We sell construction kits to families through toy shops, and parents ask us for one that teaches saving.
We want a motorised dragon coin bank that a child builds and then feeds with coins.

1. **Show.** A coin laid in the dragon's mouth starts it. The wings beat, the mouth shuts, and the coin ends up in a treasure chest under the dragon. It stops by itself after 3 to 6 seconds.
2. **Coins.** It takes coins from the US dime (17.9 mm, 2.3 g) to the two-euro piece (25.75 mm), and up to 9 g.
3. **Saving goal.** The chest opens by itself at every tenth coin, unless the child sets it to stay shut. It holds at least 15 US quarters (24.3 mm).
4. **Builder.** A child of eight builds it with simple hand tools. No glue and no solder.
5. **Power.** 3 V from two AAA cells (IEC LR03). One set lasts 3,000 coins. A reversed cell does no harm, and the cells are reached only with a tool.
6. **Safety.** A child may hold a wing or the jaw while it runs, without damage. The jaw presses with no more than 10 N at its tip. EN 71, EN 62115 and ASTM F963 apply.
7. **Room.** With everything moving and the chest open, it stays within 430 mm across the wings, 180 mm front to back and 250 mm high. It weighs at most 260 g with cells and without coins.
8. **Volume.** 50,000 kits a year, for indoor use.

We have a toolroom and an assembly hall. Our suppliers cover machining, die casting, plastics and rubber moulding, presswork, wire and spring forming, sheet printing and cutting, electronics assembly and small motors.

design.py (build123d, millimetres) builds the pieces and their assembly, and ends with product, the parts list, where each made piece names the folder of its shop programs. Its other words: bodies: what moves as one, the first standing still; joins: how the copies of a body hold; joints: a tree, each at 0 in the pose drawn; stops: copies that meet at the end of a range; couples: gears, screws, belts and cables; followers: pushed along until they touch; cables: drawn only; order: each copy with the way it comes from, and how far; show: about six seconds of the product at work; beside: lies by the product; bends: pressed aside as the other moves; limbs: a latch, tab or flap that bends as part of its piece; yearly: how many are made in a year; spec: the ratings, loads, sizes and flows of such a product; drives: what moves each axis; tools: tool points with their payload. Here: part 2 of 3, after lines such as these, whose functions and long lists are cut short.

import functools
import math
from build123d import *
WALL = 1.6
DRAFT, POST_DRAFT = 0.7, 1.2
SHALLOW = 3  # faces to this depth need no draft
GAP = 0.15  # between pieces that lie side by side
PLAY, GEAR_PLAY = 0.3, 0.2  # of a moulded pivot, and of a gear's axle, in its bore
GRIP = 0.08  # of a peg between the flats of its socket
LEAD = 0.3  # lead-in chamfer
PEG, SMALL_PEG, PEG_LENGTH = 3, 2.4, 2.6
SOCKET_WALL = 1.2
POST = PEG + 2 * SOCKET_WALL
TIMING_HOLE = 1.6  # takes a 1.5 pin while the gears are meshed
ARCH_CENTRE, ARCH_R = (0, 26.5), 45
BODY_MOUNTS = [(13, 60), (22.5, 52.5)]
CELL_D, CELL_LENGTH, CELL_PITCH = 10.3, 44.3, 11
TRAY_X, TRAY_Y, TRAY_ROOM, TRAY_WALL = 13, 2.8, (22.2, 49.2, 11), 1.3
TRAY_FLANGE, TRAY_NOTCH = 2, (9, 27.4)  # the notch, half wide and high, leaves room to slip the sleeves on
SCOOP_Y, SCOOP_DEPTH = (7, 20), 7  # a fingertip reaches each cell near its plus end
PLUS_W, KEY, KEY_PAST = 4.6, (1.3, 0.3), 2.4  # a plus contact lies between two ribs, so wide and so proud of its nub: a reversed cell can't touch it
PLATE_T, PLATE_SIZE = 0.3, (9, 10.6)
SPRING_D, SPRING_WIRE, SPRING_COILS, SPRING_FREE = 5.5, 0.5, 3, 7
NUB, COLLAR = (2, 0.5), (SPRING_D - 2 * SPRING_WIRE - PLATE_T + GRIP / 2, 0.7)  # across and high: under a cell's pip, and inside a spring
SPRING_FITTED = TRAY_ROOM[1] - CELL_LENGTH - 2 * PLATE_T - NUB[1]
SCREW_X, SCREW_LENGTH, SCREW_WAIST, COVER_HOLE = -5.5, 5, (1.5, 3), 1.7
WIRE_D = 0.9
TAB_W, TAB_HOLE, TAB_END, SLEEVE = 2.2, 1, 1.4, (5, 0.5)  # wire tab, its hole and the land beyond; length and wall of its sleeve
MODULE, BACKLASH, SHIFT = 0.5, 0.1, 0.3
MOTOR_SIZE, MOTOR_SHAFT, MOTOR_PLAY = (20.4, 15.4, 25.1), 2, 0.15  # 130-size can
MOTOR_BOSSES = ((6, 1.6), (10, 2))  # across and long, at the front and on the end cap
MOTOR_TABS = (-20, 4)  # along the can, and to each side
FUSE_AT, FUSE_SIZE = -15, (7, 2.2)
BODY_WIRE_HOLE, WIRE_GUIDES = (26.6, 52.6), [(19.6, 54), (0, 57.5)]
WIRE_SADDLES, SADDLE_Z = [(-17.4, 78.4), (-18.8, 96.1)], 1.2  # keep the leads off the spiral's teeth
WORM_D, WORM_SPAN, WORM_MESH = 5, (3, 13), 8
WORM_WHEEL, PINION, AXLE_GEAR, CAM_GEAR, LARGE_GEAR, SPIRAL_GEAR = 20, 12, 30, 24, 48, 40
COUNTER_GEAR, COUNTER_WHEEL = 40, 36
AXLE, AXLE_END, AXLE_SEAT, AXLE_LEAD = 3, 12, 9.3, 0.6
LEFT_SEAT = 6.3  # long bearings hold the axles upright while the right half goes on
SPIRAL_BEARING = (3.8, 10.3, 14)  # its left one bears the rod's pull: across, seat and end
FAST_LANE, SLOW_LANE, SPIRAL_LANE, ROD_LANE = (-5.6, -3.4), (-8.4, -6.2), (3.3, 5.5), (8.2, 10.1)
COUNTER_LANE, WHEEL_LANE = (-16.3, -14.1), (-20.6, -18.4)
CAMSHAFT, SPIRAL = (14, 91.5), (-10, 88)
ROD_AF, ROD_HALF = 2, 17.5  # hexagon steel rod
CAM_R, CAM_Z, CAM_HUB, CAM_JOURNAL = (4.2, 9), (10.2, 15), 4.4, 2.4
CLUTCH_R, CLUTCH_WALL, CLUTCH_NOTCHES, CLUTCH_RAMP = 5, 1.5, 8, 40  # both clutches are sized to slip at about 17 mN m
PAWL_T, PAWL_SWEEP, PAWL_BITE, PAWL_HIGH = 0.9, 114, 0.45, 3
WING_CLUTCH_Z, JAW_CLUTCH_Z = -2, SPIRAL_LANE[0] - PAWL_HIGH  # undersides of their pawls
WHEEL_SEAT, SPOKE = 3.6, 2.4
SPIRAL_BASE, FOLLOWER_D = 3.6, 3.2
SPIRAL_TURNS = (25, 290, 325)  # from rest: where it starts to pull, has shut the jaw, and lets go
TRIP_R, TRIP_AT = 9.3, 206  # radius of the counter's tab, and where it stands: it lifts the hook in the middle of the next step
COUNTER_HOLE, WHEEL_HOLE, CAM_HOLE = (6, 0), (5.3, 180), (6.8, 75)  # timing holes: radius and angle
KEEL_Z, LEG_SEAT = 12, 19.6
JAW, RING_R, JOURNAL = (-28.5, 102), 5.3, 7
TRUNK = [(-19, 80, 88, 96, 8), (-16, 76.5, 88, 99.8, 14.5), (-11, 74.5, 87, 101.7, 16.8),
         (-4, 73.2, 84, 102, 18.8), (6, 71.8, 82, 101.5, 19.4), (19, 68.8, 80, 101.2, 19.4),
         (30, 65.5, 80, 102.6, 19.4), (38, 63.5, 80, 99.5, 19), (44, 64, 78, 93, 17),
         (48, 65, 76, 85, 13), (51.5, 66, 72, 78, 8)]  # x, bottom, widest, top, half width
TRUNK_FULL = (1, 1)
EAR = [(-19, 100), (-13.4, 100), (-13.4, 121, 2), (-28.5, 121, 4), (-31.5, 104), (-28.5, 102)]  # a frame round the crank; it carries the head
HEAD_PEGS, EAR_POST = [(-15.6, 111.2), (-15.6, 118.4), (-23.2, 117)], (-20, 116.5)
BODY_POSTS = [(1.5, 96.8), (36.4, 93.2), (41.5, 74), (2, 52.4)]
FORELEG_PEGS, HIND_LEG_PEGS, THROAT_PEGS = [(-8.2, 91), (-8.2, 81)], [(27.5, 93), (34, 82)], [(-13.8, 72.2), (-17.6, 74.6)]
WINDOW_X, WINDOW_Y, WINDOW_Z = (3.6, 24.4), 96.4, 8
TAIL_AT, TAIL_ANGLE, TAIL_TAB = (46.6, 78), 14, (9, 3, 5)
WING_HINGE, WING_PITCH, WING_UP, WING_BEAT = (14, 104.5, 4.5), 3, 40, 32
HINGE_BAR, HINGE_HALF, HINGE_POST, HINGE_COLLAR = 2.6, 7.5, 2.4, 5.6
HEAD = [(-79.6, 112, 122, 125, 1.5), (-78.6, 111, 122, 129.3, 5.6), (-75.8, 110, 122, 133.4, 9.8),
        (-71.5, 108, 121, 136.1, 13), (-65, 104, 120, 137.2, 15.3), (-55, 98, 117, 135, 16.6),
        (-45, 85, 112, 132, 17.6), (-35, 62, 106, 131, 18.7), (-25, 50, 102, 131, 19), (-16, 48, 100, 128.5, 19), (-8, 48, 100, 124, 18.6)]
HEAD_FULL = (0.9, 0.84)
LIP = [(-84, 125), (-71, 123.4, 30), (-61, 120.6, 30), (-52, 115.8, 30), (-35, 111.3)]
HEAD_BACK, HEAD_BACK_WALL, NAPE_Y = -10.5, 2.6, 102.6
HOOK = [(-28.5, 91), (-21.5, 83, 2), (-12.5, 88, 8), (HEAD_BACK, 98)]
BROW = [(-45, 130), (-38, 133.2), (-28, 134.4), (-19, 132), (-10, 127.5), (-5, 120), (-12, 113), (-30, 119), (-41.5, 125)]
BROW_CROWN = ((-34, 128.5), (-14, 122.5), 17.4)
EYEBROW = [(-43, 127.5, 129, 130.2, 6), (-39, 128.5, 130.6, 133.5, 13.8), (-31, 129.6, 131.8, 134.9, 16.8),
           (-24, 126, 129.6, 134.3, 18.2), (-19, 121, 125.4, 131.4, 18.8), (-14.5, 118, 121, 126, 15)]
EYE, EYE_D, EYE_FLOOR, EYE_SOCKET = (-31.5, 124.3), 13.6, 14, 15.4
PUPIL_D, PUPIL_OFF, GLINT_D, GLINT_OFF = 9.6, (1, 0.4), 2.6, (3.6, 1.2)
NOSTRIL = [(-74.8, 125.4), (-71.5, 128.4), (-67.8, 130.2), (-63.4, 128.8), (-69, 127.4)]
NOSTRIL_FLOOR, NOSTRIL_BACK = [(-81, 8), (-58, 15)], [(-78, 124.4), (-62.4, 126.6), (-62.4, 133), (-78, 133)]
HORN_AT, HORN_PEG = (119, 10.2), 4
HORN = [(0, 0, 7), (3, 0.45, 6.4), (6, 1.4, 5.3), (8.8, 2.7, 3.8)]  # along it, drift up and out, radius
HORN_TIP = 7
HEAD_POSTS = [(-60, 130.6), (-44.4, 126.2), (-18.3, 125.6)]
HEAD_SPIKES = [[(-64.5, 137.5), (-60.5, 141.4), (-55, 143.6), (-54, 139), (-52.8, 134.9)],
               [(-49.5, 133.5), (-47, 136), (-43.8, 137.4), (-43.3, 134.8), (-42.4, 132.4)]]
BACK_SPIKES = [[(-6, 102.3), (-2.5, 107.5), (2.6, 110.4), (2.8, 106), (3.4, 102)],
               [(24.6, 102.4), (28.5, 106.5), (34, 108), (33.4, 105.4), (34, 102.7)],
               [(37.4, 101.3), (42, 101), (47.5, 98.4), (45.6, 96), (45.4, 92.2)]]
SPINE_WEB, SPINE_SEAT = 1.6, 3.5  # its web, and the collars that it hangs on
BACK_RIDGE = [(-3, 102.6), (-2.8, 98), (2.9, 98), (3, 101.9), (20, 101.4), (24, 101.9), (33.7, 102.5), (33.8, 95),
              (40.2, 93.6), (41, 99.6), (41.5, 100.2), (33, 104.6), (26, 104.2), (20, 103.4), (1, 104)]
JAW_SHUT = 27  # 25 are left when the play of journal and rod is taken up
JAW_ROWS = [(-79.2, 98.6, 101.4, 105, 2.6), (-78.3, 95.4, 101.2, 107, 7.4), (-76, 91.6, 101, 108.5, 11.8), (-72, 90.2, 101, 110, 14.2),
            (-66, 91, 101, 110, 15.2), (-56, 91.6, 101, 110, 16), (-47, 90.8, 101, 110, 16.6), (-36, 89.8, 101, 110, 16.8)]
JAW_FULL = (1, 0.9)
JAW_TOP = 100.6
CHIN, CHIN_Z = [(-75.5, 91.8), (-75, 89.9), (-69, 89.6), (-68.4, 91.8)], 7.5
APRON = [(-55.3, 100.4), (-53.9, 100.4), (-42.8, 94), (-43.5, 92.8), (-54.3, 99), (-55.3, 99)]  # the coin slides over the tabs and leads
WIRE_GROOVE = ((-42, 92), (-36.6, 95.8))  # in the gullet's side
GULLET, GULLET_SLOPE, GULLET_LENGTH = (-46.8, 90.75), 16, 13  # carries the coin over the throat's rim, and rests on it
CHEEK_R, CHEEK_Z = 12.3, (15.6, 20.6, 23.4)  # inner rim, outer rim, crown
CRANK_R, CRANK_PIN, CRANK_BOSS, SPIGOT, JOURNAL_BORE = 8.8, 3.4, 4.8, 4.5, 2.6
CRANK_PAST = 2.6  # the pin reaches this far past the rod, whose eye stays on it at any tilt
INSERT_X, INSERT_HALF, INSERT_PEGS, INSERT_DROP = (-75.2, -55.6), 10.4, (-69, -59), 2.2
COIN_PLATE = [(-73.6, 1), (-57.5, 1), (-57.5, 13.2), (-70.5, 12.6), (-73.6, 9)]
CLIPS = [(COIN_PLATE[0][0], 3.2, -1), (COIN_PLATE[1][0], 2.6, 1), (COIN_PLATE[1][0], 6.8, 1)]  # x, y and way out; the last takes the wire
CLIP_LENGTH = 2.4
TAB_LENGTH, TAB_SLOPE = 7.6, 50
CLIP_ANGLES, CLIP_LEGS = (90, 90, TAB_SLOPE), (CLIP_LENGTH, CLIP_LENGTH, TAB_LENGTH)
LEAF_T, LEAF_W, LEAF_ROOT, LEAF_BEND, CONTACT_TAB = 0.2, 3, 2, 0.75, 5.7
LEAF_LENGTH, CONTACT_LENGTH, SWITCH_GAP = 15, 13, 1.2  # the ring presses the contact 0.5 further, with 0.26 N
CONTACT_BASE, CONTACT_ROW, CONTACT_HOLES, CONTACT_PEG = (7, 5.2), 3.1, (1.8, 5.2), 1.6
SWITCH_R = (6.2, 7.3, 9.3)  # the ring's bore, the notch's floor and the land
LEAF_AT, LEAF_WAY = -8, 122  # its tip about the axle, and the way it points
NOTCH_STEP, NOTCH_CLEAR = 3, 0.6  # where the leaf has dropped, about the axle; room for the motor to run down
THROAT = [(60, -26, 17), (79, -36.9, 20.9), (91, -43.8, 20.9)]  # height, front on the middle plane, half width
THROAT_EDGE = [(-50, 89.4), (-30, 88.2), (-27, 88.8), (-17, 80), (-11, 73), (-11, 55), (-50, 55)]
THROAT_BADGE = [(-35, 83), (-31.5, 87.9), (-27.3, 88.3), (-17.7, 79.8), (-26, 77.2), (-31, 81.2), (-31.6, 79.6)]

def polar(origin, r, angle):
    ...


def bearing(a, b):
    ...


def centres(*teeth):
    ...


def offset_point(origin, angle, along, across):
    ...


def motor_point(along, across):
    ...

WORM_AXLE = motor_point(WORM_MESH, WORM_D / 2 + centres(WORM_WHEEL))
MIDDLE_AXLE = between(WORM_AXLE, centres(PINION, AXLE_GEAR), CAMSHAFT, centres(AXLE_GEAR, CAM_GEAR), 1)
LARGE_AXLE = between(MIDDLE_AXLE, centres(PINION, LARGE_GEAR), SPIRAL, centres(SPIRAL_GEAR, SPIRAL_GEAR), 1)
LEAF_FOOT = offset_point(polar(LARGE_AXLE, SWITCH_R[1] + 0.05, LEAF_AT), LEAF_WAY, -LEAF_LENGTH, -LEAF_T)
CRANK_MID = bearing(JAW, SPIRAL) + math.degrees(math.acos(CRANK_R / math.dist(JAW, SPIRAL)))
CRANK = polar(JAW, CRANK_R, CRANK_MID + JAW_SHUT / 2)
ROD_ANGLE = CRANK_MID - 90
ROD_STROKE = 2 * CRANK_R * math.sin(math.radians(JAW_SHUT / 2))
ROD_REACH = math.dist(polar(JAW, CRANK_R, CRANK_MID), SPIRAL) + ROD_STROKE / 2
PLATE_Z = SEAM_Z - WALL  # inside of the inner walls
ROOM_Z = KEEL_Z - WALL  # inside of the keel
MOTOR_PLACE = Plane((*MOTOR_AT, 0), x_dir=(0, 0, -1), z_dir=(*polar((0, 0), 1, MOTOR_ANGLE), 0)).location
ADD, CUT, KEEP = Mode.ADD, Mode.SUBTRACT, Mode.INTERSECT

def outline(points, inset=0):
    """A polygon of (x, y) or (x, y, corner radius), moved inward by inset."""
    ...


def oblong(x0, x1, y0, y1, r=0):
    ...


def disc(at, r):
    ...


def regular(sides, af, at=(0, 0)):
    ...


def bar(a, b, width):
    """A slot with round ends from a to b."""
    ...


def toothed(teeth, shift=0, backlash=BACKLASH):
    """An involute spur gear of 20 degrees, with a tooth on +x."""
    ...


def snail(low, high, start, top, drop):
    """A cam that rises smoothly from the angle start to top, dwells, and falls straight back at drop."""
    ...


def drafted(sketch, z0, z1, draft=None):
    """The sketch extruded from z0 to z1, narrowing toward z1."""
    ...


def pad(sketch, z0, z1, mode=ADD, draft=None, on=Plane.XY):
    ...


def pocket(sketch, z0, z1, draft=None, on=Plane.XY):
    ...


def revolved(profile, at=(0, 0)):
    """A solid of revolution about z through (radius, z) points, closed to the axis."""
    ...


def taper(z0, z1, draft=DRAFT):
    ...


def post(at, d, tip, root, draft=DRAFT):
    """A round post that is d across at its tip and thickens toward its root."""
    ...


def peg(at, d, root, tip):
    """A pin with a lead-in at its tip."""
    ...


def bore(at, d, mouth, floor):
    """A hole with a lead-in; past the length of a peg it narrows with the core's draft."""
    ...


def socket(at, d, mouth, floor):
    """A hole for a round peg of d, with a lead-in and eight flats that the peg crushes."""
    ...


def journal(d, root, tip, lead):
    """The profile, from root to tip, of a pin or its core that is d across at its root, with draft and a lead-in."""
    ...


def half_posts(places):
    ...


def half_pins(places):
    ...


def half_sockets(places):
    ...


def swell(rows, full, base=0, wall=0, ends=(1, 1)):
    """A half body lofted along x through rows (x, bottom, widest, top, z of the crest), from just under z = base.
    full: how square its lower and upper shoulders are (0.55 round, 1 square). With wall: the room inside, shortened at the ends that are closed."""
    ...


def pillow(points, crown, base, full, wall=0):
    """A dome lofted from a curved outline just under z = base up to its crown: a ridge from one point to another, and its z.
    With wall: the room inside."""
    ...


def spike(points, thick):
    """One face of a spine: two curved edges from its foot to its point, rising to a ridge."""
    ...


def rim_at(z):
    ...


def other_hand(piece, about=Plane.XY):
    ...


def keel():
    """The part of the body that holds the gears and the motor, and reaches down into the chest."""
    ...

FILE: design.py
def make_battery_tray():
    """Open downward: x along the chest, y along the cells, z up from its rim."""
    x, y, high = TRAY_ROOM[0] / 2, TRAY_ROOM[1] / 2, TRAY_ROOM[2]
    rail, end = x + TRAY_WALL + TRAY_FLANGE, y + TRAY_WALL
    with BuildPart() as tray:
        pad(outline([(a * (rail - lead), b * (end - 0.6 + lead))
                     for a, b, leads in ((1, 1, 1), (-1, 1, -1), (-1, -1, 1), (1, -1, -1)) for lead in (0, 0.6)[::leads]]), 0, WALL)
        pad(oblong(-x - TRAY_WALL, x + TRAY_WALL, -end, end), WALL, high + TRAY_WALL)
        for side in (-1, 1):  # ribs that butt on the inner walls
            pad(oblong(0.1 - rail, rail - 0.1, side * (PLATE_Z - 0.1), side * (PLATE_Z - 0.1 - WALL)), WALL, high - 2)
        pocket(oblong(-x, x, -y - taper(0, high), y + taper(0, high)), 0, high)
        pad(oblong(-2, 2, 6 - y, y - 6), high, high - 2.6, draft=28)
        for cell in (-CELL_PITCH / 2, CELL_PITCH / 2):
            for side in (-1, 1):
                slot = oblong(cell - (TAB_W - GRIP) / 2, cell + (TAB_W - GRIP) / 2, side * y, side * (y - 1))
                pocket(slot - disc((cell, side * (y - PLATE_T - 0.8 + GRIP / 2)), 0.8), high - 0.5, high + TRAY_WALL + 0.5)
        for side in (-1, 1):  # each cell's plus end: two ribs beside the nub, a scoop, and the signs of both poles
            cell, face = side * CELL_PITCH / 2, side * (y - PLATE_T - NUB[1] - KEY[1])
            for s in (-1, 1):
                pad(oblong(cell + s * (PLUS_W / 2 + 0.1), cell + s * (PLUS_W / 2 + 0.1 + KEY[0]), face, side * (y + 0.5)),
                    high + 0.2, high - PLATE_SIZE[1] / 2 - KEY_PAST)
            scoop = outline([(side * SCOOP_Y[0], -1), (side * (SCOOP_Y[0] + 1), SCOOP_DEPTH, 4),
                             (side * (SCOOP_Y[1] - 1), SCOOP_DEPTH, 4), (side * SCOOP_Y[1], -1)])
            pocket(scoop, side * (x - 0.5), side * (rail + 1), 0, Plane.YZ)
            stroke = lambda at, across, along: oblong(cell - across, cell + across, side * at - along, side * at + along)
            pocket(stroke(16, 2.5, 0.5) + stroke(16, 0.5, 2.5) + stroke(-14, 2.5, 0.5), high - 0.1, high + 0.3)
    return tray.part


def make_battery_cover():
    """x along the chest, y across, z up from its outer face."""
    x, half = TRAY_ROOM[0] / 2 + TRAY_WALL, PLATE_Z - 0.2
    with BuildPart() as cover:
        pad(oblong(TRAY_X - x - TRAY_FLANGE, TRAY_X + x + 1.2, -half, half, 1) + oblong(TRAY_X, TRAY_X + x + 3.2, -7, 7, 1) + bar((SCREW_X, 0), (TRAY_X, 0), 7),
            0, WALL)
        add(bore((SCREW_X, 0), COVER_HOLE, 0, WALL + 0.5), mode=CUT)  # smaller than the thread, so that the screw stays in it
    return cover.part


def throat_section(y, front, half, inset):
    """The throat's prow, corner facet and side at one height."""
    corner = front + inset * 1.15 + (half - 1.6) / 14
    return [(front + inset * 1.15, y, -1), (corner, y, half - 2.6 - inset * 0.4),
            (corner + 2.4 - inset * 0.5, y, half - inset), (-5 + inset, y, half - inset), (-5 + inset, y, -1)]


@functools.cache
def make_left_neck_plate():
    shell = lambda inset: Solid.make_loft([Wire.make_polygon([(x, y + inset * (y - 75) / 30, z - inset * (z < 0))
                                                              for x, y, z in throat_section(*row, inset)]) for row in THROAT], ruled=True)
    rake = (THROAT[2][1] - THROAT[0][1]) / (THROAT[2][0] - THROAT[0][0])
    prow = lambda y, z, out=0: (THROAT[0][1] + (y - THROAT[0][0]) * rake + (z + 1) / 14 + 0.2 - out, y, z)
    with BuildPart() as plate:
        add(shell(0))
        for top, point, (y, z) in ((89, 76.5, (86.5, 12.6)), (80, 65, (75, 12))):
            ConvexPolyhedron([prow(top, -1), prow(point, -1), prow(point + 0.6, -1, 2), prow(y, z)])
        pad(outline(THROAT_BADGE), THROAT[2][2] - 1.3, THROAT[2][2] + 1, draft=12)
        add(shell(WALL).cut(*[post(at, SMALL_PEG + 2 * WALL, KEEL_Z + 0.05, 22) for at in THROAT_PEGS]), mode=CUT)
        pad(outline(THROAT_EDGE) - disc(ARCH_CENTRE, ARCH_R + 0.1), -2, 25, KEEP)
        add([socket(at, SMALL_PEG, KEEL_Z + 0.05, 17.5) for at in THROAT_PEGS], mode=CUT)
        rim_at(0)
    return plate.part


def make_right_neck_plate():
    return other_hand(make_left_neck_plate())


# Body


def wing_hinge(side=1):
    """Frame on the left (1) or right (-1) hinge bar, with z along it toward the tail."""
    return Plane((*WING_HINGE[:2], side * WING_HINGE[2]), x_dir=(0, 0, 1), z_dir=(*polar((0, 0), 1, -WING_PITCH), 0))


def body_half(bearings):
    """What both halves of the body share; it is also the gearbox. bearings: (place, the axle's diameter, seat and end) of each."""
    legs = FORELEG_PEGS + HIND_LEG_PEGS
    sweep = [polar(JAW, CRANK_R + 0.1, CRANK_MID + s * (JAW_SHUT / 2 + 2)) for s in (-1, 1)]
    rump = lambda inset: outline([offset_point(TAIL_AT, TAIL_ANGLE, a, b) for a, b in ((-inset, -20), (12, -20), (12, 25), (-inset, 25))])
    half = MOTOR_SIZE[1] / 2 + MOTOR_PLAY - 0.05
    ribs = [[(0, half), (-11, half), (-11, half + WALL), (WALL, half + WALL), (WALL, -half - WALL), (-5, -half - WALL), (-5, -half), (0, -half)],
            [(-15, -half), (-15, -half - WALL), (-18, -half - WALL), (-18, -half)]]
    with BuildPart() as room:
        add(swell(TRUNK, TRUNK_FULL, wall=WALL))
        add(post(JAW, 2 * (CHEEK_R + 1.2 + WALL), ROOM_Z - 0.2, 30), mode=CUT)
        pocket(rump(WALL + 0.3), 21, -2)
        pad(outline(keel(), WALL) - disc(JAW, RING_R - 0.3) + disc(SPIRAL, centres(SPIRAL_GEAR) + 1), -1, ROOM_Z)
        # Bosses, posts and the motor's pocket stand in the room
        add([post(at, d + 2.6, seat, 21) for at, d, seat, _ in bearings] + [post(CAMSHAFT, CAM_HUB + 2.6, CAM_Z[1] + GAP, 21)], mode=CUT)
        add([post(at, PEG + 2.8, CAM_Z[1] + 0.6, 21) for at in legs], mode=CUT)
        add(half_posts(BODY_POSTS), mode=CUT)
        for rib in ribs:
            pocket(outline([motor_point(a + 0.05, b) for a, b in rib]), 19, -1.5, 0.55)
    with BuildPart() as body:
        add(swell(TRUNK, TRUNK_FULL))
        add(post(JAW, 2 * (CHEEK_R + 1.2), KEEL_Z - 0.2, 30), mode=CUT)
        pocket(rump(0.3), 21, -2)
        pad(outline(keel()) + disc(JAW, RING_R) + outline(EAR), -0.5, KEEL_Z)
        add([post(at, PEG + 2 * SOCKET_WALL, LEG_SEAT, KEEL_Z - 4)
             for at in legs] + [post(at, AXLE + 2.2, AXLE_END + 1.2, KEEL_Z - 0.5) for at in (WORM_AXLE, LARGE_AXLE)])
        add(room.part, mode=CUT)
        rim_at(0)
        # The neck is open on top for the tension rod and the wires
        pocket(oblong(-35, -13, 103, 123) + oblong(-25, -13, 99, 123) + oblong(-22, -13, 94, 123) - disc(JAW, RING_R - 0.5), -1, ROOM_Z)
        pocket(bar(*sweep, CRANK_BOSS + 3 * PLAY), ROOM_Z - 0.5, KEEL_Z + 0.5)
        add(post(EAR_POST, POST, 0, ROOM_Z + 0.3, POST_DRAFT))
        add(revolved([((JOURNAL + PLAY) / 2, -0.1), ((JOURNAL + PLAY) / 2 + taper(0, KEEL_Z), KEEL_Z + 0.1)], JAW), mode=CUT)
        for at, d, seat, end in bearings:
            r = (d + GEAR_PLAY) / 2
            add(revolved([(r + AXLE_LEAD, seat - 0.1), (r, seat + AXLE_LEAD - 0.1), (r - taper(seat, end), end + 0.2)], at), mode=CUT)
        add(bore(CAMSHAFT, CAM_HUB + GEAR_PLAY, CAM_Z[1] + GAP, ROD_HALF + 0.2), mode=CUT)
        add([socket(at, PEG, LEG_SEAT, LEG_SEAT - SHALLOW) for at in legs], mode=CUT)
        add([peg(at, d, KEEL_Z - 0.2, KEEL_Z + PEG_LENGTH)
             for places, d in ((BODY_MOUNTS + HEAD_PEGS, PEG), (THROAT_PEGS, SMALL_PEG)) for at in places])
        # Seats of the motor's two bosses
        for (d, _), ends in zip(MOTOR_BOSSES, ((-1, 3), (-MOTOR_SIZE[2] - 3, 1 - MOTOR_SIZE[2]))):
            add(MOTOR_PLACE * revolved([(d / 2 + 0.05, z) for z in ends]), mode=CUT)
        # Window for the wing's fin, and the hinge above it
        pocket(oblong(*WINDOW_X, WINDOW_Y, 110), 22, WINDOW_Z)
        pocket(oblong(WINDOW_X[0] + 3.4, WINDOW_X[1] - 3.4, 94, 102.6), -1, CAM_Z[1] + 0.3)
        for end in (-1, 1):
            top = WING_HINGE[1] + 2.2 - end * 0.4
            lug = drafted(oblong(*(WING_HINGE[0] + end * x for x in (HINGE_HALF + 0.4, HINGE_HALF + HINGE_POST)), 100.3, top), 0, 9)[0]
            add(lug & Plane.YZ.location * drafted(outline([(99, -1), (top - 0.1, -1), (top - 0.3, WING_HINGE[2] + 2, 2), (99, WING_HINGE[2] + 2.6)]),
                                                  0, 30, 0)[0])
            # The holder's jaws bear on this collar at every angle, and bridge the groove that the core under the bar leaves
            r, inner = HINGE_COLLAR / 2, HINGE_HALF - taper(0, WING_HINGE[2])
            faces = [offset_point(WING_HINGE, -WING_PITCH, end * x, y) for x, y in ((inner, -5), (inner + WALL, -5), (inner + WALL, 5), (inner, 5))]
            rounded = outline([(-WING_HINGE[2], -r - 0.1), (r, -r, r - 0.1), (r, r, r - 0.1), (-WING_HINGE[2], r + 0.1)])
            add(drafted(outline(faces), 0, 9)[0] & wing_hinge().location * drafted(rounded, -12, 12, 0)[0])
            pocket(oblong(-WING_HINGE[2] - 1, 0, -HINGE_BAR / 2, HINGE_BAR / 2), end * (HINGE_HALF - 0.2), end * (HINGE_HALF + 0.2), on=wing_hinge())
        add(wing_hinge().location * revolved([(HINGE_BAR / 2, -HINGE_HALF - 1), (HINGE_BAR / 2, HINGE_HALF + 1)]))
        pocket(outline(BACK_RIDGE, -0.1), -1, SPINE_WEB / 2 + 0.02)
    return body.part


def rod_point(along, across):
    return offset_point(SPIRAL, ROD_ANGLE, along, across)


def contact_pegs(place, side):
    return [tuple((place * Pos(x, side * CONTACT_ROW)).position)[:2] for x in CONTACT_HOLES]


SWITCH_LEAF = Pos(*LEAF_FOOT, ROOM_Z - LEAF_T) * Rot(0, 0, LEAF_WAY)
BODY_CONTACT = SWITCH_LEAF * Pos(0, -SWITCH_GAP)
CONTACTS = ((BODY_CONTACT, -1), (SWITCH_LEAF, 1))  # each with the side of its base


def tail_frame():
    return Plane((*TAIL_AT, 0), x_dir=(0, 0, -1), z_dir=(*polar((0, 0), 1, TAIL_ANGLE), 0))


def make_left_body_half():
    with BuildPart() as body:
        add(body_half([(at, AXLE, LEFT_SEAT, AXLE_END) for at in (WORM_AXLE, MIDDLE_AXLE, LARGE_AXLE)] + [(SPIRAL, *SPIRAL_BEARING)]))
        # Pins for the right half, guides of the tension rod and the wires, pegs of the switch, wire hole and the tail's tab
        half_pins(BODY_POSTS + [EAR_POST])
        add([post(rod_point(-11.5, 3.2), 2, ROD_LANE[0], ROOM_Z + 0.4)] + [post(at, 1.8, -2.6, ROOM_Z + 0.4) for at in WIRE_GUIDES + WIRE_SADDLES])
        for at, reach in zip(WIRE_SADDLES, (2.8, 5.2)):
            pad(bar(at, polar(at, reach, 192), 1.3), ROOM_Z + 0.2, SADDLE_Z)
        add([peg(at, CONTACT_PEG, ROOM_Z + 0.2, ROOM_Z - 1.4) for contact in CONTACTS for at in contact_pegs(*contact)])
        pocket(oblong(*(BODY_WIRE_HOLE[k] + s * 1.6 for k in (0, 1) for s in (-1, 1))), ROOM_Z - 0.5, KEEL_Z + 0.5)
        pad(outline([offset_point(TAIL_AT, TAIL_ANGLE, a, b * TAIL_TAB[0] / 2) for a, b in ((-1, -1), (TAIL_TAB[2], -1), (TAIL_TAB[2], 1), (-1, 1))]),
            0, TAIL_TAB[1])
    return body.part


def make_right_body_half():
    with BuildPart() as body:
        add(other_hand(body_half([(at, AXLE, AXLE_SEAT, AXLE_END) for at in (WORM_AXLE, MIDDLE_AXLE, LARGE_AXLE, SPIRAL)])))
        # Sockets for the left half's pins; the large axle comes through to drive the counter
        half_sockets(BODY_POSTS + [EAR_POST])
        pocket(disc(LARGE_AXLE, (AXLE + GEAR_PLAY) / 2), -AXLE_END, -AXLE_END - 2)
    return body.part


def spines(spikes, thick, web, eyes):
    with BuildPart() as half:
        pad(web, 0, SPINE_WEB / 2)
        add([spike(points, thick) for points in spikes])
        pocket(Sketch([disc(at, SPINE_SEAT / 2 + 0.05) for at in eyes]), -0.5, 2)
    with BuildPart() as whole:
        add([half.part, half.part.mirror(Plane.XY)])
    return whole.part


def make_back_spines():
    front, rear = BODY_POSTS[:2]
    return spines(BACK_SPIKES, 3.4, outline(BACK_RIDGE) + [disc(at, POST / 2 + 0.1) for at in (front, rear)], (front, rear))


def make_head_spines():
    front, rear = HEAD_POSTS[:2]
    web = outline([(-62, 139), (-62, 131), (-44, 125.5), (-43.4, 134), (-47.4, 134.6), (-47.6, 131), (-54.6, 132.6), (-54.6, 138)])
    return spines(HEAD_SPIKES, 4.4, web + [disc(at, POST / 2 + 0.1) for at in (front, rear)], (front, rear))


# Gear train


def axle_end(seat, end, d=AXLE):
    """The profile of a shoulder and its journal, for a bearing that begins at seat."""
    shoulder = seat - math.copysign(GAP, seat)
    return [(d / 2 + AXLE_LEAD + 0.1, shoulder), *journal(d, shoulder, end, LEAD)]


def axle(hub):
    """A gear's own axle: a journal at each end, thickening toward the hub."""
    return revolved([*axle_end(-AXLE_SEAT, -AXLE_END)[::-1], (AXLE / 2 + AXLE_LEAD + 0.25, hub), *axle_end(LEFT_SEAT, AXLE_END)])


def make_worm_gear():
    with BuildPart() as gear:
        add(axle(0))
        pad(toothed(WORM_WHEEL), -1.2, 1.2)
        pad(toothed(PINION, SHIFT), -1.2, FAST_LANE[0] - 0.2, draft=0.55)
    return gear.part


def make_axle_gear():
    with BuildPart() as gear:
        add(axle(FAST_LANE[1] - 1))
        pad(toothed(AXLE_GEAR, -SHIFT), *FAST_LANE)
        pad(toothed(PINION, SHIFT), FAST_LANE[0], SLOW_LANE[0] - 0.3, draft=0)
    return gear.part


def wedge(tip, turn, blunt=0):
    """A clutch's nose or notch, which points outward to the radius tip."""
    flank = 1 / math.tan(math.radians(CLUTCH_RAMP))
    half = [(tip - blunt, blunt * flank)] * bool(blunt) + [(CLUTCH_R - 0.8, (tip - CLUTCH_R + 0.8) * flank)]
    return outline([offset_point((0, 0), turn, *p) for p in [(tip, 0)] * (not blunt) + half + [(a, -b) for a, b in half[::-1]]])


def notched(mouth, floor):
    """Cuts the notches in a clutch's cup."""
    pocket(disc((0, 0), CLUTCH_R) + [wedge(CLUTCH_R + PAWL_BITE + 0.2, 360 * k / CLUTCH_NOTCHES) for k in range(CLUTCH_NOTCHES)], mouth, floor)


def pawls(z):
    """Two spring arms. The cup turns counterclockwise and pulls their noses away from their roots, so an overload lifts them out."""
    outer = CLUTCH_R - 0.4
    for turn in (0, 180):
        sector = outline([(0, 0), *(polar((0, 0), 9, turn + a) for a in (12, -PAWL_SWEEP / 2, -PAWL_SWEEP - 6))])
        arm = (disc((0, 0), outer) + wedge(CLUTCH_R + PAWL_BITE + 0.15, turn, 0.15) - disc((0, 0), outer - PAWL_T)) & sector
        root = bar((0, 0), polar((0, 0), outer - 0.8, turn - PAWL_SWEEP), 1.4)
        pad(arm + root, z, z + PAWL_HIGH)


def make_double_gear():
    """Runs free on the rod; the notches in its cup drive the safety gear."""
    floor = WING_CLUTCH_Z - 0.1
    with BuildPart() as gear:
        pad(toothed(CAM_GEAR, SHIFT), FAST_LANE[0] + 0.2, FAST_LANE[1] + 0.2)
        pad(disc((0, 0), CLUTCH_R + CLUTCH_WALL), FAST_LANE[1] + 0.2, floor + PAWL_HIGH)
        add(post((0, 0), 4.2, CAM_JOURNAL - CAM_Z[0], FAST_LANE[0] + 0.3))
        notched(floor + PAWL_HIGH, floor)
        add(bore((0, 0), 2.55, floor, -CAM_Z[0] - 0.1), mode=CUT)
    return gear.part


def make_safety_gear():
    """Keyed to the rod; its pawls ride out of their notches when a wing is held."""
    with BuildPart() as gear:
        add(post((0, 0), 4.2, CAM_Z[0] - CAM_JOURNAL, WING_CLUTCH_Z))
        pawls(WING_CLUTCH_Z)
        pocket(regular(6, ROD_AF - 0.04), WING_CLUTCH_Z - 0.2, WING_CLUTCH_Z + 2.8)
        add(bore((0, 0), 2.55, CAM_Z[0] - CAM_JOURNAL, WING_CLUTCH_Z + 2.7), mode=CUT)
    return gear.part


def make_wing_cam():
    """The same on both sides, with a hub at each face. A pin passes both cams' timing holes only if they face and point the same way."""
    half = (CAM_Z[1] - CAM_Z[0]) / 2
    with BuildPart() as cam:
        for side in (-1, 1):
            pad(snail(*CAM_R, 385, 120, 60), 0, side * half)
            pocket(snail(CAM_R[0] - 1.4, CAM_R[1] - 1.4, 385, 120, 72) & oblong(-10, -0.3, -3, 10) - disc((0, 0), 3.6), side * half, side * 0.9)
            pocket(disc(polar((0, 0), *CAM_HOLE), TIMING_HOLE / 2), side * half, 0)
            add(peg((0, 0), CAM_HUB, side * (half - 0.2), side * (half + CAM_JOURNAL)))
            add(bore((0, 0), 2.55, side * (half + CAM_JOURNAL), side * SHALLOW / 2), mode=CUT)
        pocket(regular(6, ROD_AF - 0.04), -SHALLOW / 2 - 0.1, SHALLOW / 2 + 0.1, 0)
    return cam.part


def make_rod():
    with BuildPart() as rod:
        pad(regular(6, ROD_AF), -ROD_HALF, ROD_HALF, draft=0)
    return rod.part


def keyed(d, flat):
    return disc((0, 0), d / 2) & oblong(-d, flat, -d, d)


def lightened(teeth, lane):
    """Thins the web of a wheel between its hub and its rim."""
    pocket(disc((0, 0), centres(teeth) - 2) - disc((0, 0), 3.4), lane[1], lane[1] - 0.8)


def switch_notch():
    """The notch in the switch's ring, about the large axle as it stands at rest: a step that the leaf drops off, and a flank that lifts it again."""
    flank = [offset_point(LEAF_FOOT, LEAF_WAY, LEAF_LENGTH + along, LEAF_T + NOTCH_CLEAR) for along in (-7, 0.8)]
    notch = outline([*flank, polar(LARGE_AXLE, SWITCH_R[0], NOTCH_STEP), polar(LARGE_AXLE, 14, NOTCH_STEP)]) - disc(LARGE_AXLE, SWITCH_R[1])
    return geared(LARGE_AXLE, LARGE_TURN).inverse() * notch

def make_large_axle_gear():
    """Turns the spiral and the counter, and works the switch; its pawls ride out of the large gear's notches when the jaw is held."""
    seat, (rim, _, land) = AXLE_SEAT - GAP, SWITCH_R
    spokes = Rot(0, 0, 38) * oblong(-rim - 1, rim + 1, -SPOKE / 2, SPOKE / 2)
    with BuildPart() as gear:
        add(revolved([(AXLE / 2 - LEAD, COUNTER_LANE[0]), (AXLE / 2, COUNTER_LANE[0] + LEAD), (AXLE / 2, -seat),
                      (WHEEL_SEAT / 2, -seat), (WHEEL_SEAT / 2 + taper(-seat, SPIRAL_LANE[0]), SPIRAL_LANE[0]),
                      (AXLE / 2 + AXLE_LEAD + 0.1, SPIRAL_LANE[0]), *axle_end(LEFT_SEAT, AXLE_END)]))
        pad(toothed(SPIRAL_GEAR) - (disc((0, 0), rim) - spokes), *SPIRAL_LANE)
        pad(disc((0, 0), land) - disc((0, 0), rim) - switch_notch(), SPIRAL_LANE[1], ROD_LANE[0] - GAP)
        pocket(disc(polar((0, 0), 8, bearing(LARGE_AXLE, SPIRAL) - LARGE_TURN), 0.7), SPIRAL_LANE[0], SPIRAL_LANE[0] + 0.5)  # faces the spiral's dot
        pawls(JAW_CLUTCH_Z)
        pocket(oblong(1, 3, -2, 2), COUNTER_LANE[0] - 0.1, COUNTER_LANE[1] + 0.3)
    return gear.part


def make_large_gear():
    """Runs free on the large axle; the notches in its cup drive the axle's pawls."""
    seat, mouth, hub = AXLE_SEAT - GAP, SPIRAL_LANE[0] - GAP, SLOW_LANE[1] + 3
    with BuildPart() as gear:
        pad(toothed(LARGE_GEAR, -SHIFT), *SLOW_LANE)
        pad(disc((0, 0), CLUTCH_R + CLUTCH_WALL), SLOW_LANE[1], mouth)
        notched(mouth, mouth - PAWL_HIGH)
        pocket(disc((0, 0), CLUTCH_R - 0.1), mouth - PAWL_HIGH, SLOW_LANE[1] - 0.6)
        add([post((0, 0), WHEEL_SEAT + 2.4, end, SLOW_LANE[0] + 0.5) for end in (-seat, hub)])
        add(post((0, 0), WHEEL_SEAT + GEAR_PLAY, -seat - 0.1, hub + 0.1), mode=CUT)
    return gear.part


def make_large_spiral():
    """At rest its follower lies on +x; one turn draws the tension rod out and drops it."""
    (start, top, drop), (d, seat, end) = SPIRAL_TURNS, SPIRAL_BEARING
    with BuildPart() as spiral:
        pad(toothed(SPIRAL_GEAR), *SPIRAL_LANE)
        pad(snail(SPIRAL_BASE, SPIRAL_BASE + ROD_STROKE, start, top, drop), SPIRAL_LANE[1], ROD_LANE[0] - GAP)
        pocket(disc((0, 0), centres(SPIRAL_GEAR) - 2), SPIRAL_LANE[0], SPIRAL_LANE[0] + 1)
        pocket(snail(SPIRAL_BASE - 1.3, SPIRAL_BASE + ROD_STROKE - 1.3, start, top, drop) & outline([(0, 0), *(polar((0, 0), 14, a) for a in (150, 230, 305))])
               - disc((0, 0), 2.4), SPIRAL_LANE[0] + 1, ROD_LANE[0] - 1.6)
        pad(disc(polar((0, 0), 6.3, bearing(SPIRAL, LARGE_AXLE) - ROD_ANGLE), 0.7), SPIRAL_LANE[0] + 1, SPIRAL_LANE[0] + 0.3)  # timing dot
        add(revolved([*axle_end(-AXLE_SEAT, -AXLE_END)[::-1], (AXLE / 2 + AXLE_LEAD + 0.25, SPIRAL_LANE[0] + 1.2),
                      *journal(d + 2 * taper(SPIRAL_LANE[1], seat), SPIRAL_LANE[1], end, LEAD)]))
    return spiral.part


def make_tension_rod():
    """Along x from the spiral's axle: a long eye on the jaw's crank, which lets a hand shut the jaw; a slot over the axle; a finger behind the spiral."""
    finger = (SPIRAL_BASE + FOLLOWER_D / 2, 0)
    eye, slot = [(PLAY / 2 - ROD_REACH + x, -0.1) for x in (0, ROD_STROKE)], SPIRAL_BEARING[0] + PLAY
    with BuildPart() as rod:
        pad(bar(*eye, CRANK_PIN + 3.1) + oblong(eye[0][0], 0, -2, 2) + bar((-ROD_STROKE, 0), (finger[0] - 1.6, 0), slot + 3), *ROD_LANE)
        add(post(finger, FOLLOWER_D, SPIRAL_LANE[1] + 0.3, ROD_LANE[0] + 0.2))
        pocket(bar((-ROD_STROKE, 0), (0, 0), slot) + bar(*eye, CRANK_PIN + PLAY + 0.1), ROD_LANE[0] - 0.1, ROD_LANE[1] + 0.1)
    return rod.part


def make_counter_pinion():
    with BuildPart() as gear:
        pad(toothed(PINION, SHIFT), COUNTER_LANE[0] - 0.2, COUNTER_LANE[1] + 0.3)
        pocket(keyed(AXLE - GRIP, 1 - GRIP / 2), COUNTER_LANE[0] - 0.3, COUNTER_LANE[1] + 0.4)
    return gear.part


def make_counter_gear():
    with BuildPart() as gear:
        pad(toothed(COUNTER_GEAR, -SHIFT), *COUNTER_LANE)
        pad(toothed(PINION, SHIFT), COUNTER_LANE[0], WHEEL_LANE[0] - 0.5, draft=0)
        lightened(COUNTER_GEAR, COUNTER_LANE)
        pocket(disc(polar((0, 0), *COUNTER_HOLE), TIMING_HOLE / 2), *COUNTER_LANE)
        pad(disc((0, 0), 2.4), COUNTER_LANE[1], -KEEL_Z - 0.3)
        add(post((0, 0), SMALL_PEG + GEAR_PLAY, -KEEL_Z, WHEEL_LANE[0] - 0.6), mode=CUT)
    return gear.part


def make_counter_wheel():
    """Once a turn the tab on +x trips the latch."""
    with BuildPart() as gear:
        pad(toothed(COUNTER_WHEEL, -SHIFT), *WHEEL_LANE)
        pad(disc((0, 0), 2.6) + outline([(0, 0.4), (0, -1.9), (TRIP_R - 1.3, -1.2), (TRIP_R - 0.25, -0.45), (TRIP_R, 0)]),
            WHEEL_LANE[0], -PLATE_Z + 0.6)
        lightened(COUNTER_WHEEL, WHEEL_LANE)
        pocket(disc(polar((0, 0), *WHEEL_HOLE), TIMING_HOLE / 2), *WHEEL_LANE)
        pad(disc((0, 0), 3.2), WHEEL_LANE[1], COUNTER_LANE[0] - 0.2)  # the counter gear's rim keeps this hub on its post
        add(post((0, 0), SMALL_PEG + GEAR_PLAY, COUNTER_LANE[0], -PLATE_Z + 0.5), mode=CUT)
    return gear.part


# Head and jaw


@functools.cache
def head_half():
    brow = lambda wall: pillow(BROW, BROW_CROWN, 0, 3.6, wall)
    over_nostril = lambda drop: Solid.extrude(Plane.XZ * outline([(x, z - drop) for x, z in NOSTRIL_FLOOR] + [(x, 25) for x, _ in NOSTRIL_FLOOR[::-1]]), (0, 140, 0))
    profile = outline(LIP + HOOK + [(HEAD_BACK, 145), (LIP[0][0], 145)]) - disc(JAW, CHEEK_R + 0.6)
    with BuildPart() as room:
        add([swell(HEAD, HEAD_FULL, wall=WALL, ends=(1, 0)), brow(WALL)])
        pocket(oblong(HEAD_BACK - HEAD_BACK_WALL, 0, NAPE_Y, 145), 25, -2)
        add([post(EYE, EYE_SOCKET + 2, EYE_FLOOR - 1.3, 25), drafted(outline(NOSTRIL_BACK), 20, 5)[0] & over_nostril(1.2)], mode=CUT)
        add(half_posts(HEAD_POSTS) + [post(at, POST, KEEL_Z + 0.05, 21, POST_DRAFT) for at in HEAD_PEGS], mode=CUT)
    with BuildPart() as head:
        add([swell(HEAD, HEAD_FULL), brow(0), swell(EYEBROW, (0.8, 0.85), -0.2)])
        add(room.part, mode=CUT)
        pad(profile, -1, 25, KEEP)
        rim_at(0)
        add(revolved([(EYE_SOCKET / 2 - 0.6, EYE_FLOOR), (EYE_SOCKET / 2 + 2, EYE_FLOOR + 7)], EYE), mode=CUT)
        add([socket(EYE, PEG, EYE_FLOOR, EYE_FLOOR - 2)] + [socket(at, PEG, KEEL_Z + 0.05, KEEL_Z + SHALLOW) for at in HEAD_PEGS],
            mode=CUT)
        add(drafted(outline(NOSTRIL), 16, 8, 1)[0] & over_nostril(0), mode=CUT)
        pocket(oblong(-62.1, -54.5, 131.5, 140) + oblong(-47.7, -43.3, 129.5, 140), 0, SPINE_WEB / 2 + 0.05)
    return head.part


def horn_frame(side=1):
    return Plane((HEAD_BACK - HORN_AT[1] * math.tan(math.radians(DRAFT)) + 0.1, HORN_AT[0], side * HORN_AT[1]),
                 x_dir=(0, 0.55, side * 0.83), z_dir=(1, 0, 0))


def horn_socket(side=1):
    return horn_frame(side).location * revolved([(HORN_PEG / 2 - GRIP / 2, 30), (HORN_PEG / 2 - GRIP / 2, -HEAD_BACK_WALL - 0.3)])


def left_head_blank():
    with BuildPart() as head:
        add(head_half())
        half_pins(HEAD_POSTS)
    return head.part


def right_head_blank():
    with BuildPart() as head:
        add(other_hand(head_half()))
        half_sockets(HEAD_POSTS)
    return head.part


def make_left_head_half():
    with BuildPart() as head:
        add(left_head_blank())
        add(horn_socket(), mode=CUT)
    return head.part


def make_right_head_half():
    with BuildPart() as head:
        add(right_head_blank())
        add(horn_socket(-1), mode=CUT)
    return head.part


def lens(r, z, edge, rise, at=(0, 0)):
    """A shallow dome on a short rim."""
    shoulder, apex = (r - 0.03 * edge, z + edge), (0.3, z + edge + rise)
    with BuildPart() as part:
        with BuildSketch(Plane.XZ):
            with BuildLine():
                Polyline(apex, (0, apex[1]), (0, z), (r, z), shoulder)
                RadiusArc(shoulder, apex, -(shoulder[0] ** 2 + rise ** 2) / (2 * rise))
            make_face()
        revolve(axis=Axis.Z)
    return part.part.translate((*at, 0))


def make_eye():
    """The white of the eye; its pin comes through the pupil as the glint."""
    off, glint = math.hypot(*PUPIL_OFF), math.hypot(*GLINT_OFF)
    with BuildPart() as eye:
        add(revolved([(EYE_D / 2, 0), (EYE_D / 2 - 0.1, 1), (EYE_D / 2 - 0.9, 1.7), (PUPIL_D / 2, 2.1)]))
        pocket(disc((off, 0), PUPIL_D / 2 + 0.1), 3, 1.2)
        add([peg((glint, 0), GLINT_D, 1, 2.9), peg((0, 0), PEG, 0.2, -1.8)])
    return eye.part


def make_pupil():
    off, glint = math.hypot(*PUPIL_OFF), math.hypot(*GLINT_OFF)
    with BuildPart() as pupil:
        add(lens(PUPIL_D / 2, 0, 1, 0.9))
        add(socket((glint - off, 0), GLINT_D, 0, 2.5), mode=CUT)
    return pupil.part


def make_horn():
    rings = lambda wall, rows: Solid.make_loft([Wire.make_circle(r - wall, Plane((drift, 0, z))) for z, drift, r in rows])
    top = HORN[-1]
    with BuildPart() as horn:
        add(rings(0, HORN))
        add(rings(WALL, [(-0.2, *HORN[0][1:]), (top[0] - 3.2, 0.9, 5.3)]), mode=CUT)
        add([post((0, 0), HORN_PEG + 0.6, 0, top[0] - 3), peg((0, 0), HORN_PEG, 0.2, -HEAD_BACK_WALL)])
        add(socket((top[1], 0), PEG + 0.6, top[0], top[0] - 2.2), mode=CUT)
    return horn.part


def make_horn_tip():
    r = HORN[-1][2]
    with BuildPart() as tip:
        with BuildSketch(Plane.XZ):
            with BuildLine():
                Polyline((0.4, HORN_TIP), (0, HORN_TIP), (0, 0), (r, 0))
                ThreePointArc((r, 0), (r * 0.7, HORN_TIP * 0.52), (0.4, HORN_TIP))
            make_face()
        revolve(axis=Axis.Z)
        add(peg((0, 0), PEG + 0.6, 0.2, -2))
        add(post((0, 0), 1.6, HORN_TIP - 3, -2.1), mode=CUT)
    return tip.part


def cheek(wall=0):
    """The domed disc over the jaw's pivot. With wall: the room inside."""
    inner, outer, crown = CHEEK_Z
    return lens(CHEEK_R - wall, inner - 4 * wall, outer - inner + 3.5 * wall, crown - outer - wall / 2, JAW)


@functools.cache
def jaw_half():
    inner = CHEEK_Z[0]
    top = [(-85, JAW_TOP + 2.2), (-77.6, JAW_TOP + 2.2), (-76, JAW_TOP - 0.05),
           (-55, JAW_TOP - 0.05), (-52, JAW_TOP + 0.8), (-36, JAW_TOP + 2.4), (-36, 80), (-85, 80)]
    seats = [(x, JAW_TOP - INSERT_DROP) for x in INSERT_PEGS]
    gullet = lambda along, up: offset_point(GULLET, -GULLET_SLOPE, along, up)
    brink, apron = gullet(0.4, WALL - 0.1), drafted(outline(APRON), 17, -2)[0]
    with BuildPart() as jaw:
        add(swell(JAW_ROWS, JAW_FULL))
        pad(outline([(-56, JAW_TOP - 1.5), (-39, JAW_TOP), (-39, JAW_TOP + 3), (-56, JAW_TOP + 3)]), inner - 0.9, 18.8, draft=3)
        ConvexPolyhedron([(-53, 98.2, 14.9), (-49.5, 92.8, 13.4), (-37, 93.6, 14.4), (-38, 99.4, 14.9),
                          (-50, 98.2, 19), (-47.6, 93.8, 19), (-37.2, 94.4, 20.4), (-38.2, 99.1, 20.4)])
        pad(outline(CHIN), -0.4, CHIN_Z)
        pad(outline(top), -1, 25, KEEP)
        pad(outline([GULLET, gullet(GULLET_LENGTH, 0), gullet(GULLET_LENGTH, 4.5), (-38, 95), (GULLET[0], 95)]), -0.4, 17.8)
        add(swell(JAW_ROWS, JAW_FULL, wall=WALL, ends=(1, 0)).cut(apron, *[post(at, SMALL_PEG + 2.4, INSERT_HALF + 0.05, 17) for at in seats]), mode=CUT)
        add(drafted(outline([brink, gullet(GULLET_LENGTH + 4, WALL - 0.1), (-30, 99), (brink[0], 99)]) + disc(JAW, CHEEK_R + 0.6), -1, inner)[0] - apron,
            mode=CUT)
        add(cheek())
        add(cheek(WALL), mode=CUT)
        pocket(outline([(-46, 97.7), (-43, 95.6), (-41.6, 95.6), (-41.6, 97.9)]), 14, 17.8)
        pocket(bar(*WIRE_GROOVE, WIRE_D + 0.1), inner - 0.5, inner + WIRE_D + 0.2)
        # Journal through the body's ring, and sockets of the mouth insert
        add([post(JAW, JOURNAL, 0, CHEEK_Z[2] - 1), post(JAW, JOURNAL + 1.6, KEEL_Z + GAP, CHEEK_Z[2] - 1.2)])
        add([bore(JAW, JOURNAL_BORE, 0, CHEEK_Z[2] - WALL)] + [socket(at, SMALL_PEG, INSERT_HALF + 0.05, INSERT_HALF + 2.6) for at in seats],
            mode=CUT)
        rim_at(0)
    return jaw.part


def make_left_jaw_half():
    crank_pin = journal(CRANK_PIN, ROD_LANE[1] + 0.1, ROD_LANE[0] - CRANK_PAST, LEAD)[::-1]
    with BuildPart() as jaw:
        add(jaw_half())
        # Spigot, and the crank pin on a boss that is webbed to the journal and reaches down to the rod
        add(peg(JAW, SPIGOT, 0.3, -PEG_LENGTH) - post(JAW, JOURNAL_BORE, 0.5, -2.7))
        web = drafted(bar(polar(JAW, JOURNAL / 2 + 0.3, bearing(JAW, CRANK)), CRANK, 2.4), CHEEK_Z[2], KEEL_Z + 0.4)[0]
        add([boss & cheek(WALL / 2) for boss in (web, post(CRANK, CRANK_BOSS, KEEL_Z + 0.4, CHEEK_Z[2]))])
        add(revolved([*crank_pin, (CRANK_PIN / 2 + 0.2, ROD_LANE[1] + 0.3), (CRANK_BOSS / 2, ROD_LANE[1] + 0.3),
                      (CRANK_BOSS / 2, KEEL_Z + 0.4)], CRANK))
    return jaw.part


def make_right_jaw_half():
    with BuildPart() as jaw:
        add(other_hand(jaw_half()))
        add(socket(JAW, SPIGOT, 0, -2.9), mode=CUT)
    return jaw.part


def make_mouth_insert():
    """x along the jaw, y across, z up from the level of its pegs."""
    (front, back), top = INSERT_X, INSERT_DROP
    with BuildPart() as insert:
        pad(outline([(back, -INSERT_HALF), (back, INSERT_HALF), (front + 3, INSERT_HALF), (front, 5), (front, -5), (front + 3, -INSERT_HALF)]),
            top - WALL, top)
        for side in (-1, 1):
            for x in INSERT_PEGS:
                pad(oblong(x - 1.8, x + 1.8, side * (INSERT_HALF - WALL), side * INSERT_HALF), top - WALL, -1.5)
                add(Pos(x, 0, 0) * Plane.XZ.location * peg((0, 0), SMALL_PEG, side * (INSERT_HALF - 0.2), side * (INSERT_HALF + 2.3)))
            # Slots for the coin plate's clips, and a notch for its wire tab
            for x, y, way in CLIPS[:2]:
                pocket(oblong(x - way * 0.4, x + way * 2 * PLATE_T, side * (y - (TAB_W - GRIP) / 2), side * (y + (TAB_W - GRIP) / 2)),
                       top + 0.5, top - WALL - 0.5)
            x, y, _ = CLIPS[2]
            pocket(oblong(x - 0.2, back + 1, side * (y - TAB_W / 2 - 0.7), side * (y + TAB_W / 2 + 0.7)), top + 0.5, top - WALL - 0.5)
    return insert.part


def bend(t, radius, angle, leg, y0, y1):
    """A strip that leaves a plate on z = 0 at x = 0, turns down through the angle, and runs straight on for the length leg."""
    centre, way = (0, -radius), 90 - angle
    corner = (disc(centre, radius + t) - disc(centre, radius)) & outline([centre, (0, 9), polar(centre, 14, 90 - angle / 2), polar(centre, 9, way)])
    flange = outline([offset_point(centre, way, r, -d) for r, d in ((radius, 0), (radius + t, 0), (radius + t, leg), (radius, leg))])
    return drafted(corner + flange, -y0, -y1, 0)[0].moved(Plane.XZ.location)


def on_tab(side=1):
    """On the underside of a coin plate's wire tab, where its bend ends, with x along it."""
    return Pos(CLIPS[2][0], side * CLIPS[2][1], -PLATE_T) * Rot(0, TAB_SLOPE, 0) * Pos(0, 0, PLATE_T)


def make_right_coin_plate():
    """x along the jaw, y outward, z up from its underside."""
    with BuildPart() as plate:
        pad(outline(COIN_PLATE), 0, PLATE_T)
        for (x, y, way), angle, leg in zip(CLIPS, CLIP_ANGLES, CLIP_LEGS):
            add(Pos(x, y) * Rot(0, 0, 90 - 90 * way) * bend(PLATE_T, PLATE_T, angle, leg, -TAB_W / 2, TAB_W / 2))
        with Locations(on_tab() * Pos(TAB_LENGTH - TAB_END, 0)):
            Cylinder(TAB_HOLE / 2, 2, mode=CUT)
    return plate.part


def make_left_coin_plate():
    return other_hand(make_right_coin_plate(), Plane.XZ)


# Contacts, motor and other bought pieces


def barbed(at):
    """The corners of a hole with four barbs that bite into a peg."""
    return [polar(at, CONTACT_PEG / 2 + (0.6 if k % 3 == 0 else -GRIP / 2), 45 + 90 * (k // 3) + (0, 32, 58)[k % 3]) for k in range(12)]


def switch_contact(leaf):
    """A base for two pegs; a leaf of that length along x, and a wire tab behind it, both stand square to it."""
    (length, wide), radius = CONTACT_BASE, LEAF_BEND
    edge = radius + LEAF_T
    with BuildPart() as contact:
        with BuildSketch():
            add(oblong(0, length, edge + 0.2, wide, 0.5) + oblong(0, LEAF_ROOT, edge, wide / 2))
            add([outline(barbed((x, CONTACT_ROW))) for x in CONTACT_HOLES], mode=CUT)
        extrude(amount=LEAF_T, dir=(0, 0, 1))
        add(Pos(0, edge) * Rot(0, 0, -90) * bend(LEAF_T, radius, 90, LEAF_T + 1, 0, LEAF_ROOT))
        pad(oblong(0, leaf, -edge, -edge - LEAF_W, 0.3) + oblong(0, 1, -edge, -edge - 1), 0, -LEAF_T, on=Plane.XZ)
        add(Pos(0, CONTACT_ROW) * Rot(0, 0, 180) * bend(LEAF_T, radius, 90, CONTACT_TAB, -TAB_W / 2, TAB_W / 2))
        with Locations(contact_tab(1) * Pos(0, 0, CONTACT_TAB - TAB_END) * Rot(90, 0, 0)):
            Cylinder(TAB_HOLE / 2, 1, mode=CUT)
    return contact.part


def contact_tab(side):
    """In the middle of a switch contact's wire tab, where its bend ends, with z along it."""
    return Pos(-LEAF_BEND - LEAF_T / 2, side * CONTACT_ROW, -LEAF_BEND) * Rot(0, 180, 90)


def make_switch_leaf():
    return switch_contact(LEAF_LENGTH)


def make_body_contact():
    return other_hand(switch_contact(CONTACT_LENGTH), Plane.XZ)


def cell_plate(at, half, tab_length):
    """The corners round the top of a plate at the end of a cell, y up from its axis, with a tab through the tray's top."""
    top = PLATE_SIZE[1] / 2
    tab = [(at + s * TAB_W / 2, top + up * tab_length, 0.5 * up + 0.1) for s, up in ((-1, 0), (-1, 1), (1, 1), (1, 0))]
    return [(at - half, top, 0.8), *tab, (at + half, top, 0.8)]


def closed(corners):
    return [*corners, *((corners[k][0], -PLATE_SIZE[1] / 2, 0.8) for k in (-1, 0))]


PLUS_PLATE, MINUS_PLATE = (closed(cell_plate(0, wide / 2, TAB_LENGTH)) for wide in (PLUS_W, PLATE_SIZE[0]))
TERMINAL_HOLE = (0, PLATE_SIZE[1] / 2 + TAB_LENGTH - TAB_END)
BRIDGE = closed([*cell_plate(-CELL_PITCH / 2, PLATE_SIZE[0] / 2, CLIP_LENGTH),
                 *((x, -KEY_PAST - 0.3, 0.3) for x in ((PLATE_SIZE[0] - CELL_PITCH) / 2, (CELL_PITCH - PLUS_W) / 2)),
                 *cell_plate(CELL_PITCH / 2, PLUS_W / 2, CLIP_LENGTH)])


def nub(at):
    """Embosses a plate under a cell's pip."""
    d, high = NUB
    add(revolved([(d / 2 + high, PLATE_T), (d / 2, PLATE_T + high)], at))
    add(revolved([(d / 2 + high, 0), (d / 2, high)], at), mode=CUT)


def collar(at, play):
    """Draws a collar up from a plate. It enters a spring's end coil with play, and a punch then spreads it and rolls its lip over the wire."""
    d, high = COLLAR
    pad(disc(at, (d - play + PLATE_T) / 2), PLATE_T, PLATE_T + high)
    pocket(disc(at, (d - play) / 2), 0, PLATE_T + high)


def make_plus_terminal():
    with BuildPart() as plate:
        pad(outline(PLUS_PLATE) - disc(TERMINAL_HOLE, TAB_HOLE / 2), 0, PLATE_T)
        nub((0, 0))
    return plate.part


def make_minus_terminal(play=0):
    with BuildPart() as plate:
        pad(outline(MINUS_PLATE) - disc(TERMINAL_HOLE, TAB_HOLE / 2), 0, PLATE_T)
        collar((0, 0), play)
    return plate.part


def make_battery_bridge(play=0):
    with BuildPart() as bridge:
        pad(outline(BRIDGE), 0, PLATE_T)
        collar((-CELL_PITCH / 2, 0), play)
        nub((CELL_PITCH / 2, 0))
    return bridge.part


def make_battery_spring():
    with BuildPart() as spring:
        pad(disc((0, 0), SPRING_D / 2) - disc((0, 0), SPRING_D / 2 - SPRING_WIRE), 0, SPRING_FITTED, draft=0)
    return spring.part


def make_sleeve():
    """A length of soft tube, stretched flat over a wire tab."""
    length, wall = SLEEVE
    with BuildPart() as sleeve:
        with BuildSketch():
            SlotOverall(TAB_W + 2 * wall, PLATE_T + 2 * wall)
            Rectangle(TAB_W - GRIP, LEAF_T - GRIP / 2, mode=CUT)
        extrude(amount=length)
    return sleeve.part


def make_cell():
    """IEC LR03."""
    with BuildPart() as cell:
        add(revolved([(4.75, 0), (CELL_D / 2, 0.5), (CELL_D / 2, 42.6), (4.75, 43.1), (1.85, 43.1), (1.85, CELL_LENGTH)]))
    return cell.part


def make_screw():
    """M2 captive screw with an ISO 7045 head and a waisted shank."""
    waist, plain = SCREW_WAIST
    with BuildPart() as screw:
        add(revolved([(0.75, -SCREW_LENGTH), (1, 0.25 - SCREW_LENGTH), (1, -plain), (waist / 2, 0.25 - plain), (waist / 2, 0),
                      (2, 0), (2, 0.7), (1.75, 1.2), (1.2, 1.6)]))
        pocket(oblong(-1, 1, -0.25, 0.25) + oblong(-0.25, 0.25, -1, 1), 1.6, 0.6)
    return screw.part


def make_nut():
    """ISO 4032 M2."""
    with BuildPart() as nut:
        pad(regular(6, 4) - disc((0, 0), 1), 0, 1.6)
    return nut.part


def make_motor():
    """130-size: the shaft along z from the front face, the flats across y."""
    (wide, flats, length), (front, back) = MOTOR_SIZE, MOTOR_BOSSES
    with BuildPart() as motor:
        pad(disc((0, 0), wide / 2) & oblong(-wide, wide, -flats / 2, flats / 2), 0, -length, draft=0)
        pad(disc((0, 0), front[0] / 2), 0, front[1])
        pad(disc((0, 0), back[0] / 2), -length, -length - back[1])
        pad(Sketch([oblong(x - 0.8, x + 0.8, flats / 2 - 0.5, flats / 2 + 1.4) for x in (-MOTOR_TABS[1], MOTOR_TABS[1])]),
            MOTOR_TABS[0] - 0.15, MOTOR_TABS[0] + 0.15)
        pocket(disc((0, 0), MOTOR_SHAFT / 2 + 0.03), front[1], -length - back[1], 0)
    return motor.part


def make_motor_shaft():
    with BuildPart() as shaft:
        pad(disc((0, 0), MOTOR_SHAFT / 2), -MOTOR_SIZE[2] - MOTOR_BOSSES[1][1] - 0.8, WORM_SPAN[1] - 1, draft=0)
    return shaft.part


def make_fuse():
    d, thick = FUSE_SIZE
    with BuildPart() as fuse:
        add(revolved([(d / 2 - 0.6, 0), (d / 2, 0.5), (d / 2, thick - 0.5), (d / 2 - 0.6, thick)]))
    return fuse.part


def make_worm():
    """Single start, right-handed, module 0.5."""
    lead, tip, root = math.pi * MODULE, WORM_D / 2 + MODULE, WORM_D / 2 - 1.25 * MODULE
    half = lambda r: 360 / lead * (lead / 4 - 0.6 * BACKLASH - (r - WORM_D / 2) * math.tan(math.radians(20)))
    flank = lambda s: Edge.make_spline([polar((0, 0), r, s * half(r)) for r in (tip + (root - tip) * k / 6 for k in range(7))])
    land = lambda r, middle: Edge.make_three_point_arc(polar((0, 0), r, -half(r)), polar((0, 0), r, middle), polar((0, 0), r, half(r)))
    turn = Solid.extrude_linear_with_rotation(Face(Wire([land(tip, 0), flank(1), land(root, 180), flank(-1)])), (0, 0, 0), (0, 0, lead), 360)
    with BuildPart() as worm:
        add([turn.translate((0, 0, WORM_MESH + k * lead)) for k in range(-3, 3)])
        pocket(disc((0, 0), MOTOR_SHAFT / 2 - 0.02), WORM_SPAN[0], WORM_SPAN[1], 0)
    return worm.part


def make_coin(d, thick):
    with BuildPart() as piece:
        pad(disc((0, 0), d / 2), 0, thick)
        pocket(disc((0, 0), d / 2 - 0.9), thick, thick - 0.15)
    return piece.part


# Legs, claws and tail


def foot_frame(foot, side):
    """On the front of a left (1) or right (-1) foot, at its lower inner corner: x back into the foot, y to the dragon's right, z up."""
    at, angle, z, _ = foot
    return Plane((*at, side * z), x_dir=(*polar((0, 0), 1, angle), 0), z_dir=(*polar((0, 0), 1, angle + 90), 0)).location


def foot_front(foot, inset):
    return drafted(outline([offset_point(*foot[:2], a, b) for a, b in ((inset, -5), (inset, 16), (-20, 16), (-20, -5))]), 45, 15)[0]
